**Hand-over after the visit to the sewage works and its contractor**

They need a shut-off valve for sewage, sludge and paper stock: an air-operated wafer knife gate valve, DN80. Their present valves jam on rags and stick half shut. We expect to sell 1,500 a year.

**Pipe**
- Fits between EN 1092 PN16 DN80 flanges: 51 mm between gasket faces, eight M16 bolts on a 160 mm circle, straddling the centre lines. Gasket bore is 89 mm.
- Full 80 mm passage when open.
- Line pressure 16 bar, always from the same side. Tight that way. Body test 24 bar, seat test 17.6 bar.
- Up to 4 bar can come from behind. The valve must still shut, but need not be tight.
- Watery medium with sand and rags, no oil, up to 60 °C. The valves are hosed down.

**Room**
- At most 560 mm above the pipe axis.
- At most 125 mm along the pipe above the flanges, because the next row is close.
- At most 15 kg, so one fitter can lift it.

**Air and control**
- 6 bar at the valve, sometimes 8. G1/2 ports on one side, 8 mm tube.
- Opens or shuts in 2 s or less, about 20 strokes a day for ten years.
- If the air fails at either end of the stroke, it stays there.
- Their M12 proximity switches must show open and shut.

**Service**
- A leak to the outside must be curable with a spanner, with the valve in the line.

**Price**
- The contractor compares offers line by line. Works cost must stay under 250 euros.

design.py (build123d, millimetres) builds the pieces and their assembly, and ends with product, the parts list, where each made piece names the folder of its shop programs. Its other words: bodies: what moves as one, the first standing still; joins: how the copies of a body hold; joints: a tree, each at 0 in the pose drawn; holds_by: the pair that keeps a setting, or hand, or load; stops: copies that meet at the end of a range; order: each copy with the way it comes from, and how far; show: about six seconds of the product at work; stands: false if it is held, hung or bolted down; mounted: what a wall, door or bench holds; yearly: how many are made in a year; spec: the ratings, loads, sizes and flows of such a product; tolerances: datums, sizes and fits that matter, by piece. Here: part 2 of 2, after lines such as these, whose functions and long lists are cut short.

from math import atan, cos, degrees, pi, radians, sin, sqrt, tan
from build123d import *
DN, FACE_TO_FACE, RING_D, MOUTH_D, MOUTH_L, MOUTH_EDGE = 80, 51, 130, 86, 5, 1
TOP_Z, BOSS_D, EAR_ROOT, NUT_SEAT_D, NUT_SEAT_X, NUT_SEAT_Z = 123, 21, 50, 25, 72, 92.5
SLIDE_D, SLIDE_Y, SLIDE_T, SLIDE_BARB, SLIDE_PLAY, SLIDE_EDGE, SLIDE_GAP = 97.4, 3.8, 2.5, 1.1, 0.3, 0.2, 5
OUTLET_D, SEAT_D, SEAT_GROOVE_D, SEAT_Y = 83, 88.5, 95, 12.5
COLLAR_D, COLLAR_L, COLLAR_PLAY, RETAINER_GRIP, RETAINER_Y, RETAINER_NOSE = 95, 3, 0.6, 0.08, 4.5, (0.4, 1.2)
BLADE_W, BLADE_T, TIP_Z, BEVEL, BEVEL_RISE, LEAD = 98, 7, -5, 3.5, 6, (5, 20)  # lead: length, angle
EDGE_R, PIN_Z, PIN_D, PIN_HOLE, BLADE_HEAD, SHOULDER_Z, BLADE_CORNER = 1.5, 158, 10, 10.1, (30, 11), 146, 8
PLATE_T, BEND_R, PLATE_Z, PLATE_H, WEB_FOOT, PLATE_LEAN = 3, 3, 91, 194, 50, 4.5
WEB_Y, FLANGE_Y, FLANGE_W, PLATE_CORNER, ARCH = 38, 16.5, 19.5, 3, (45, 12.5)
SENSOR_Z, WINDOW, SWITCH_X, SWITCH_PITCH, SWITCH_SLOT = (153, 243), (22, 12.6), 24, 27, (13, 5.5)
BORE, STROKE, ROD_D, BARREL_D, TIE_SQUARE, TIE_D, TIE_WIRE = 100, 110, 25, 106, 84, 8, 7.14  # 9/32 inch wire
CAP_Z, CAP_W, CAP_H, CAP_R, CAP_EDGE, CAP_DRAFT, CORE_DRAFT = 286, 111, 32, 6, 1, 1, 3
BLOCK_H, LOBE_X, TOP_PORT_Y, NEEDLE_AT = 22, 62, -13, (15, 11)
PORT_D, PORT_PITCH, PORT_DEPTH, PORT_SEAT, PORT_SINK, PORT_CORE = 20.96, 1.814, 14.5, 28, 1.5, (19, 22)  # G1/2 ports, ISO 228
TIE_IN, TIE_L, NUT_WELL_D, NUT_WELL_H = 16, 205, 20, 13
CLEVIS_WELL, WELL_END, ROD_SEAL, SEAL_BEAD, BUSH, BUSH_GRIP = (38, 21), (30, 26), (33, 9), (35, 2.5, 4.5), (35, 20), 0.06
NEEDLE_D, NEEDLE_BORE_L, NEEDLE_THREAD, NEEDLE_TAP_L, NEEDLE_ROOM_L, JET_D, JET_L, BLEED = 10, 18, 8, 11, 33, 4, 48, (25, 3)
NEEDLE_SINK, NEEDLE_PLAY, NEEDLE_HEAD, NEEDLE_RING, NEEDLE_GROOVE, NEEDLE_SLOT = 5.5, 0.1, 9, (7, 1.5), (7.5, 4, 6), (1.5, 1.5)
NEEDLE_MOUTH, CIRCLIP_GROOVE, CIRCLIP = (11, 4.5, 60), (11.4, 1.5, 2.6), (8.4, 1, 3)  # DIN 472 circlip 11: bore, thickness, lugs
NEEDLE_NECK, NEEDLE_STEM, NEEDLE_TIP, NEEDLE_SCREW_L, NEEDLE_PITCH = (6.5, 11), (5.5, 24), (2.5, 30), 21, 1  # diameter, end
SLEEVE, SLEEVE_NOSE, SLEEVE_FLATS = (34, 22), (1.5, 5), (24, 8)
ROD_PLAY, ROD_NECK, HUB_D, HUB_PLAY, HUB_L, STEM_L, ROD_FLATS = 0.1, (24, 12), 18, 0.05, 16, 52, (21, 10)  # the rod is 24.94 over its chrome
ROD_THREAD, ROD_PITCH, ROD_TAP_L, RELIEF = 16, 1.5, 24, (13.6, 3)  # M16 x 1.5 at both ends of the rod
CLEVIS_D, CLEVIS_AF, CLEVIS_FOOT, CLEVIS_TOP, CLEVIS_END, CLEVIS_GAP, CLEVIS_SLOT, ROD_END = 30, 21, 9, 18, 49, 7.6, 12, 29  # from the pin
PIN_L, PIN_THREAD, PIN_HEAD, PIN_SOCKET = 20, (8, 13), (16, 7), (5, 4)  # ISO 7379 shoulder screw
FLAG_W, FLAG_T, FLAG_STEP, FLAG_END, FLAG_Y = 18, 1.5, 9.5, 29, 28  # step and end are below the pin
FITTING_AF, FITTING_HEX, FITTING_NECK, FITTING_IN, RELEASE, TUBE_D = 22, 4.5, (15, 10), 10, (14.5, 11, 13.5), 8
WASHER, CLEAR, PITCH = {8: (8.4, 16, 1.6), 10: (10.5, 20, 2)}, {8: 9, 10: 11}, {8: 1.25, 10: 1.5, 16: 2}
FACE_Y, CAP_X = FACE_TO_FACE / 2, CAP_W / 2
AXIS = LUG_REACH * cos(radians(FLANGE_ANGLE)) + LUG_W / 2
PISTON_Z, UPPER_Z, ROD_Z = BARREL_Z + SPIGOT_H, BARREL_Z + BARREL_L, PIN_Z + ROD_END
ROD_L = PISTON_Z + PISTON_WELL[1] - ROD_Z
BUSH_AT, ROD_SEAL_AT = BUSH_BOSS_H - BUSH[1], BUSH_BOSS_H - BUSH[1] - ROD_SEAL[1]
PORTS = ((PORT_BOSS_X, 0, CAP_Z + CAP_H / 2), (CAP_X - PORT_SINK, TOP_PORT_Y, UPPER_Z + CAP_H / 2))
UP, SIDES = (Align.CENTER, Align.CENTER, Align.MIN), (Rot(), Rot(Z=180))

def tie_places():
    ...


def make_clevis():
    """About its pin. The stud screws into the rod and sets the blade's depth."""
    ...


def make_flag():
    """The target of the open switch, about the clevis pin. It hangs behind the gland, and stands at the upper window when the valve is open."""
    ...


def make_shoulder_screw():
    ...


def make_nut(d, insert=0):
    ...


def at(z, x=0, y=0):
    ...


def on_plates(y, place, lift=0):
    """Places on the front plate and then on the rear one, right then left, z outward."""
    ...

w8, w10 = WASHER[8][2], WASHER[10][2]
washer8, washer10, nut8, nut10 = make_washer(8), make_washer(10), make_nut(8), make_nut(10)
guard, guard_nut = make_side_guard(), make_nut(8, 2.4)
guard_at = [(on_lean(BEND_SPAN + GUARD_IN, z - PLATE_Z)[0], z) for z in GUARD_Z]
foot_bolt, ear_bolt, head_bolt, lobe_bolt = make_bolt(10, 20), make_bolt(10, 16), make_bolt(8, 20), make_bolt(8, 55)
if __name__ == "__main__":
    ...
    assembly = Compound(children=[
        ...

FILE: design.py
        at(PIN_Z) * make_clevis(),  # Clevis-1
        at(PIN_Z, y=-CLEVIS_AF / 2) * Rot(X=90) * make_shoulder_screw(),  # Clevis bolt-1
        at(PIN_Z) * make_flag(),  # Switch flag-1
        at(PIN_Z, y=CLEVIS_AF / 2 + FLAG_T) * Rot(X=-90) * make_nut(PIN_THREAD[0], 2.4),  # Clevis nut-1
        *[side * at(z, x) * Rot(Y=-PLATE_LEAN) * guard for x, z in guard_at[:1] for side in SIDES],  # Side guard
        *[place * washer8 for spot in guard_at for place in on_plates(FLANGE_Y, spot)],  # Washer M8
        *[place * lobe_bolt for spot in guard_at for place in on_plates(FLANGE_Y, spot, w8)[2:]],  # Guard bolt
        *[place * guard_nut for spot in guard_at for place in on_plates(FLANGE_Y, spot, w8)[:2]],  # Guard nut
    ])


def made(folder, material, finish, *threads):
    return {"folder": folder, "material": material, "finish": finish, **({"threads": list(threads)} if threads else {})}


def bought(name, material="stainless steel 304", finish="stainless steel", **more):
    return {"bought": name, "material": material, "finish": finish, **more}


def thread(male, d, pitch, start, end):
    return {"male": male, "d": d, "pitch": pitch, "from": start, "to": end}


def copies(name, first, last):
    return [f"{name}-{n}" for n in range(first, last + 1)]


def put(names, way=None, travel=None):
    return {"put": [names] if isinstance(names, str) else names, **({"from": way, "travel": travel} if way else {})}


NEEDLE_SHUT, NEEDLE_OUT, LINE_BAR, AIR_BAR = -375, 360 * (NEEDLE_SINK - CIRCLIP_GROOVE[1] - CIRCLIP[1]) / NEEDLE_PITCH, 16, 9
BLUE, SILVER = "#1f68c4 paint", "#b4b5b3 paint"
ABOVE, BELOW, FRONT, REAR, RIGHT, LEFT = [0, 0, 1], [0, 0, -1], [0, -1, 0], [0, 1, 0], [1, 0, 0], [-1, 0, 0]
product = {
    "name": "Pneumatic wafer knife gate valve DN80",
    "yearly": 1500,
    "pieces": {
        "Body": made("body", "ductile iron", BLUE),
        "Slide ring": made("slide_ring", "phenolic laminate", "#3b2a1e plastic"),  # the PTFE-filled bearing grade, as are the blade guides
        "Seat ring": made("seat_ring", "rubber EPDM", "black rubber"),
        "Seat retainer": made("seat_retainer", "stainless steel 304", "stainless steel"),
        "Blade": made("blade", "stainless steel 1.4462", "stainless steel"),  # duplex: 304 would yield part open at 60 °C
        "Blade guide": made("blade_guide", "phenolic laminate", "#3b2a1e plastic"),
        "Gland": made("gland", "cast steel", BLUE),
        "Front plate": made("front_plate", "mild steel S235", BLUE),
        "Rear plate": made("rear_plate", "mild steel S235", BLUE),
        "Side guard": made("side_guard", "mild steel S235", BLUE),
        "Lower cap": made("lower_cap", "aluminium A356", SILVER, *[thread(False, TIE_D, PITCH[8], [p.position.X, p.position.Y, CAP_H], [p.position.X, p.position.Y, CAP_H - TIE_IN]) for p in tie_places()]),
        "Upper cap": made("upper_cap", "aluminium A356", SILVER,
                          thread(False, NEEDLE_THREAD, NEEDLE_PITCH, [CAP_X - NEEDLE_BORE_L, *NEEDLE_AT], [CAP_X - NEEDLE_BORE_L - NEEDLE_TAP_L, *NEEDLE_AT])),
        "Barrel": made("barrel", "aluminium 6063-T6", "aluminium"),
        "Tie rod": made("tie_rod", "steel C45", "zinc steel", thread(True, TIE_D, PITCH[8], [0, 0, 0], [0, 0, TIE_IN]), thread(True, TIE_D, PITCH[8], [0, 0, TIE_L], [0, 0, TIE_L - TIE_IN])),
        "Piston": made("piston", "aluminium 6061-T6", "aluminium"),
        "Cushion nut, thread lock": made("cushion_nut", "aluminium 6061-T6", "aluminium", thread(False, ROD_THREAD, ROD_PITCH, [0, 0, 0], [0, 0, SLEEVE[1] + SLEEVE_FLATS[1]])),
        "Cushion needle": made("needle", "stainless steel 303", "stainless steel", thread(True, NEEDLE_THREAD, NEEDLE_PITCH, [0, 0, -NEEDLE_SCREW_L], [0, 0, -NEEDLE_NECK[1]])),
        "Piston rod": made("piston_rod", "steel C45", "chrome", thread(False, ROD_THREAD, ROD_PITCH, [0, 0, 0], [0, 0, ROD_TAP_L]),
                           thread(True, ROD_THREAD, ROD_PITCH, [0, 0, ROD_L + STEM_L], [0, 0, ROD_L + HUB_L + RELIEF[1]])),
        "Clevis": made("clevis", "steel C45", "zinc steel", thread(True, ROD_THREAD, ROD_PITCH, [0, 0, CLEVIS_END], [0, 0, CLEVIS_TOP + RELIEF[1]])),
        "Switch flag": made("flag", "steel DC01", "zinc steel"),
        "Packing": bought("braided PTFE gland packing 6 x 6", "PTFE", "white plastic"),
        "Packing seal": bought("EPDM cord 7 x 3", "rubber EPDM", "black rubber"),
        "Gland stud": bought("ROD M10x75"),
        "Gland nut": bought("ISO4032 M10"),
        "Foot bolt": bought("ISO4017 M10x20"),
        "Ear bolt": bought("ISO4017 M10x16"),
        "Head bolt": bought("ISO4017 M8x20"),
        "Lobe bolt": bought("ISO4017 M8x55"),
        "Guard bolt": bought("ISO4017 M8x55"),
        "Guard nut": bought("ISO7040 M8"),
        "Nut M8": bought("ISO4032 M8"),
        "Washer M8": bought("ISO7089 M8"),
        "Washer M10": bought("ISO7089 M10"),
        "Clevis bolt": bought("shoulder screw ISO 7379, 10 x 20, M8", threads=[thread(True, PIN_THREAD[0], PITCH[8], [0, 0, -PIN_L], [0, 0, -PIN_L - PIN_THREAD[1]])]),
        "Clevis nut": bought("ISO7040 M8"),
        "Lock nut": bought("ISO4035 M16x1.5"),
        "Rod bush": bought("oil-filled bush 25 x 35 x 20", "sintered bronze", "bronze"),
        "Rod seal": bought("snap-in rod seal and wiper 25 x 33 x 9", "rubber PU", "black rubber"),
        "Cushion seal": bought("one-way cushion seal 34 x 44 x 5", "rubber PU", "black rubber"),
        "Wear ring": bought("split wear ring 100 x 1.5 x 9.7", "acetal (POM)", "white plastic", flexible=True),
        "Piston seal": bought("ORING 90x5.3", "rubber NBR", "black rubber"),
        "Barrel O-ring": bought("ORING 95x3", "rubber NBR", "black rubber"),
        "Core O-ring": bought("ORING 14x2", "rubber NBR", "black rubber"),
        "Needle O-ring": bought("ORING 7x1.5", "rubber NBR", "black rubber"),
        "Needle circlip": bought("circlip DIN 472, 11 x 1", "stainless spring steel 301", flexible=True),
        "Air fitting": bought("push-in fitting 1/2 for 8 mm tube, with thread sealant", "brass C360", "brass", threads=[thread(True, PORT_D, PORT_PITCH, [0, 0, 0], [0, 0, -FITTING_IN])]),
        "Release collar": bought("push-in fitting 1/2 for 8 mm tube, with thread sealant", "acetal (POM)", "#2446c8 plastic"),
    },
    "bodies": {"frame": ["Body-1"],
               "gate": ["Blade-1", "Clevis-1", "Clevis bolt-1", "Clevis nut-1", "Switch flag-1", "Lock nut-1", "Piston rod-1", "Core O-ring-1", "Piston-1", "Piston seal-1", "Wear ring-1",
                        "Cushion nut, thread lock-1"],
               "needle": ["Cushion needle-1", "Needle O-ring-1"]},
    "joins": [["Seat retainer-1", "Body-1", "press"], ["Rod bush-1", "Lower cap-1", "press"], ["Slide ring-1", "Body-1", "snap"], ["Needle circlip-1", "Upper cap-1", "snap"]],
    "joints": [{"name": "lift", "type": "slide", "on": "frame", "moves": "gate", "at": [0, 0, AXIS + PISTON_Z], "axis": ABOVE, "range": [0, STROKE], "holds_by": ["Packing seal-1", "Blade-1"]},
               # Four turns from shut the needle meets its circlip, still sealed and on its thread
               {"name": "cushion", "type": "screw", "on": "frame", "moves": "needle", "at": [CAP_X, NEEDLE_AT[0], AXIS + UPPER_Z + NEEDLE_AT[1]], "axis": RIGHT, "pitch": NEEDLE_PITCH,
                "range": [NEEDLE_SHUT, NEEDLE_OUT], "holds_by": ["Needle O-ring-1", "Upper cap-1"]}],
    "stops": [{"joint": "lift", "at": 0, "between": ["Piston-1", "Lower cap-1"]}, {"joint": "lift", "at": STROKE, "between": ["Piston-1", "Upper cap-1"]},
              {"joint": "cushion", "at": NEEDLE_SHUT, "between": ["Cushion needle-1", "Upper cap-1"]}, {"joint": "cushion", "at": NEEDLE_OUT, "between": ["Cushion needle-1", "Needle circlip-1"]}],
    "order": [
        put("Body-1"), {"put": ["Slide ring-1"], "path": [[0, -SLIDE_Y - SLIDE_T / 2, 0], [0, 0, TOP_Z + DN]]},
        put("Seat ring-1", REAR, 40), put("Seat retainer-1", REAR, 40), put(copies("Blade guide", 1, 2), ABOVE, 40), put("Blade-1", ABOVE, 190),
        put("Packing-1", ABOVE, 80), put("Packing seal-1", ABOVE, 80), put("Packing-2", ABOVE, 80), put("Gland-1", ABOVE, 60),
        put(copies("Gland stud", 1, 2), ABOVE, 80), put(copies("Gland nut", 1, 2), BELOW, 12), put(copies("Washer M10", 1, 2), ABOVE, 20), put(copies("Gland nut", 3, 4), ABOVE, 20),
        {"group": "cylinder", "steps": [
            put("Lower cap-1"), put("Rod bush-1", ABOVE, 30), put("Rod seal-1", BELOW, 60), put("Barrel O-ring-1", ABOVE, 25),
            {"group": "piston", "steps": [
                put("Piston rod-1"), put("Core O-ring-1", ABOVE, 50), put("Piston-1", ABOVE, 70), put("Cushion nut, thread lock-1", ABOVE, 40),
                put("Wear ring-1", BELOW, 170), put("Piston seal-1", ABOVE, 50)]},
            put("@piston", ABOVE, 170), put("Barrel-1", ABOVE, 90), put(copies("Tie rod", 1, 4), ABOVE, 30),
            {"group": "upper cap", "steps": [
                put("Upper cap-1"), put("Cushion seal-1", BELOW, 20), put("Barrel O-ring-2", BELOW, 15),
                {"group": "needle", "steps": [put("Cushion needle-1"), put("Needle O-ring-1", RIGHT, 10)]}, put("@needle", RIGHT, 40), put("Needle circlip-1", RIGHT, 10)]},
            put("@upper cap", ABOVE, 50), put(copies("Washer M8", 9, 12), ABOVE, 20), put(copies("Nut M8", 3, 6), ABOVE, 20),
            put(["Air fitting-1", "Release collar-1"], RIGHT, 20), put(["Air fitting-2", "Release collar-2"], RIGHT, 20),
            {"group": "clevis", "steps": [put("Clevis-1"), put("Lock nut-1", ABOVE, 35)]}, put("@clevis", BELOW, 30)]},
        put("@cylinder", ABOVE, 40), put("Clevis bolt-1", FRONT, 45), put("Switch flag-1", REAR, 20), put("Clevis nut-1", REAR, 20), put("Rear plate-1", REAR, 60),
        put(["Washer M10-5", "Washer M10-6", "Washer M10-9", "Washer M10-10", "Washer M8-3", "Washer M8-4", "Washer M8-7", "Washer M8-8"], REAR, 40),
        put([*copies("Foot bolt", 3, 4), *copies("Ear bolt", 3, 4), *copies("Head bolt", 3, 4), *copies("Lobe bolt", 1, 2)], REAR, 80),
        # The rear plate now fixes the cylinder's height: the blade's depth is set and locked from the open front
        put("Front plate-1", FRONT, 60),
        put(["Washer M10-3", "Washer M10-4", "Washer M10-7", "Washer M10-8", "Washer M8-1", "Washer M8-2", "Washer M8-5", "Washer M8-6"], FRONT, 40),
        put([*copies("Foot bolt", 1, 2), *copies("Ear bolt", 1, 2), *copies("Head bolt", 1, 2)], FRONT, 45), put(copies("Nut M8", 1, 2), FRONT, 40),
        put("Side guard-1", RIGHT, 40), put("Side guard-2", LEFT, 40),
        put(["Washer M8-13", "Washer M8-14", "Washer M8-17", "Washer M8-18"], FRONT, 40), put(["Washer M8-15", "Washer M8-16", "Washer M8-19", "Washer M8-20"], REAR, 40),
        put(copies("Guard bolt", 1, 4), REAR, 80), put(copies("Guard nut", 1, 4), FRONT, 40)],
    "show": [{"move": {"lift": STROKE}, "seconds": 2}, {"move": {"lift": STROKE}, "seconds": 1}, {"move": {"lift": 0}, "seconds": 2}, {"move": {"lift": 0}, "seconds": 1}],
    "tolerances": {"Body": {"features": [{"at": [OUTLET_D / 2, (SEAT_Y + FACE_Y) / 2, 0], "size": "H7"}]},
                   "Blade": {"datums": [[0, 0, 0]], "features": [{"at": [0, 0, BLADE_T], "place": 0.03}]},
                   "Seat retainer": {"features": [{"at": [(OUTLET_D + RETAINER_GRIP) / 2, 0, SEAT_Y], "size": "js6"}]},
                   "Lower cap": {"features": [{"at": [BUSH[0] / 2, 0, BUSH_AT + BUSH[1] / 2], "size": "H7"}]}},
    "stands": False,
    "mounted": ["Body-1"],
    "spec": {
        "size": [164, 111, 605], "grams": 12500, "celsius": [-5, 70],
        "mates": [["Body-1", "PCD 160"], ["Body-1", "M16"], ["Body-1", "wafer valve 80"],
                  *[[plate, "sensor bracket M12", [0, way[1] * (WEB_Y + PLATE_T), AXIS + z + (WINDOW[0] - WINDOW[1]) / 2], way] for plate, z, way in zip(("Front plate-1", "Rear plate-1"), SENSOR_Z, (FRONT, REAR))],
                  *[[cap, "G1/2 port", [x, y, AXIS + z], RIGHT] for cap, (x, y, z) in zip(("Lower cap-1", "Upper cap-1"), PORTS)],
                  *[[name, "push-in 8", [x + RELEASE[2], y, AXIS + z], RIGHT] for name, (x, y, z) in zip(copies("Air fitting", 1, 2), PORTS)]],
        # With air at 6 bar against 16. Shutting: slide ring 1200, seat lip 480, packing 750, cylinder 150, and 1100 that pushes the blade out.
        # Opening: the same friction, with no credit for that push
        "work": [{"drive": "lift", "by": "fluid", "out": "lift", "travel": STROKE, "newtons": 3700, "rated": 4700},
                 {"drive": "lift", "by": "fluid", "out": "lift", "travel": STROKE, "newtons": 2600, "rated": 4400}],
        "loads": [{"in": "Body-1", "bar": LINE_BAR}, {"in": "Barrel-1", "bar": AIR_BAR}, {"joint": "lift", "newtons": round(AIR_BAR / 10 * pi * BORE ** 2 / 4)}],
        "flows": [{"of": "water", "bar": LINE_BAR, "in": [0, 2 - FACE_Y, AXIS], "out": [0, FACE_Y - 2, AXIS], "open": {"lift": STROKE}, "shut": {"lift": 0}, "bore": DN}]},
}
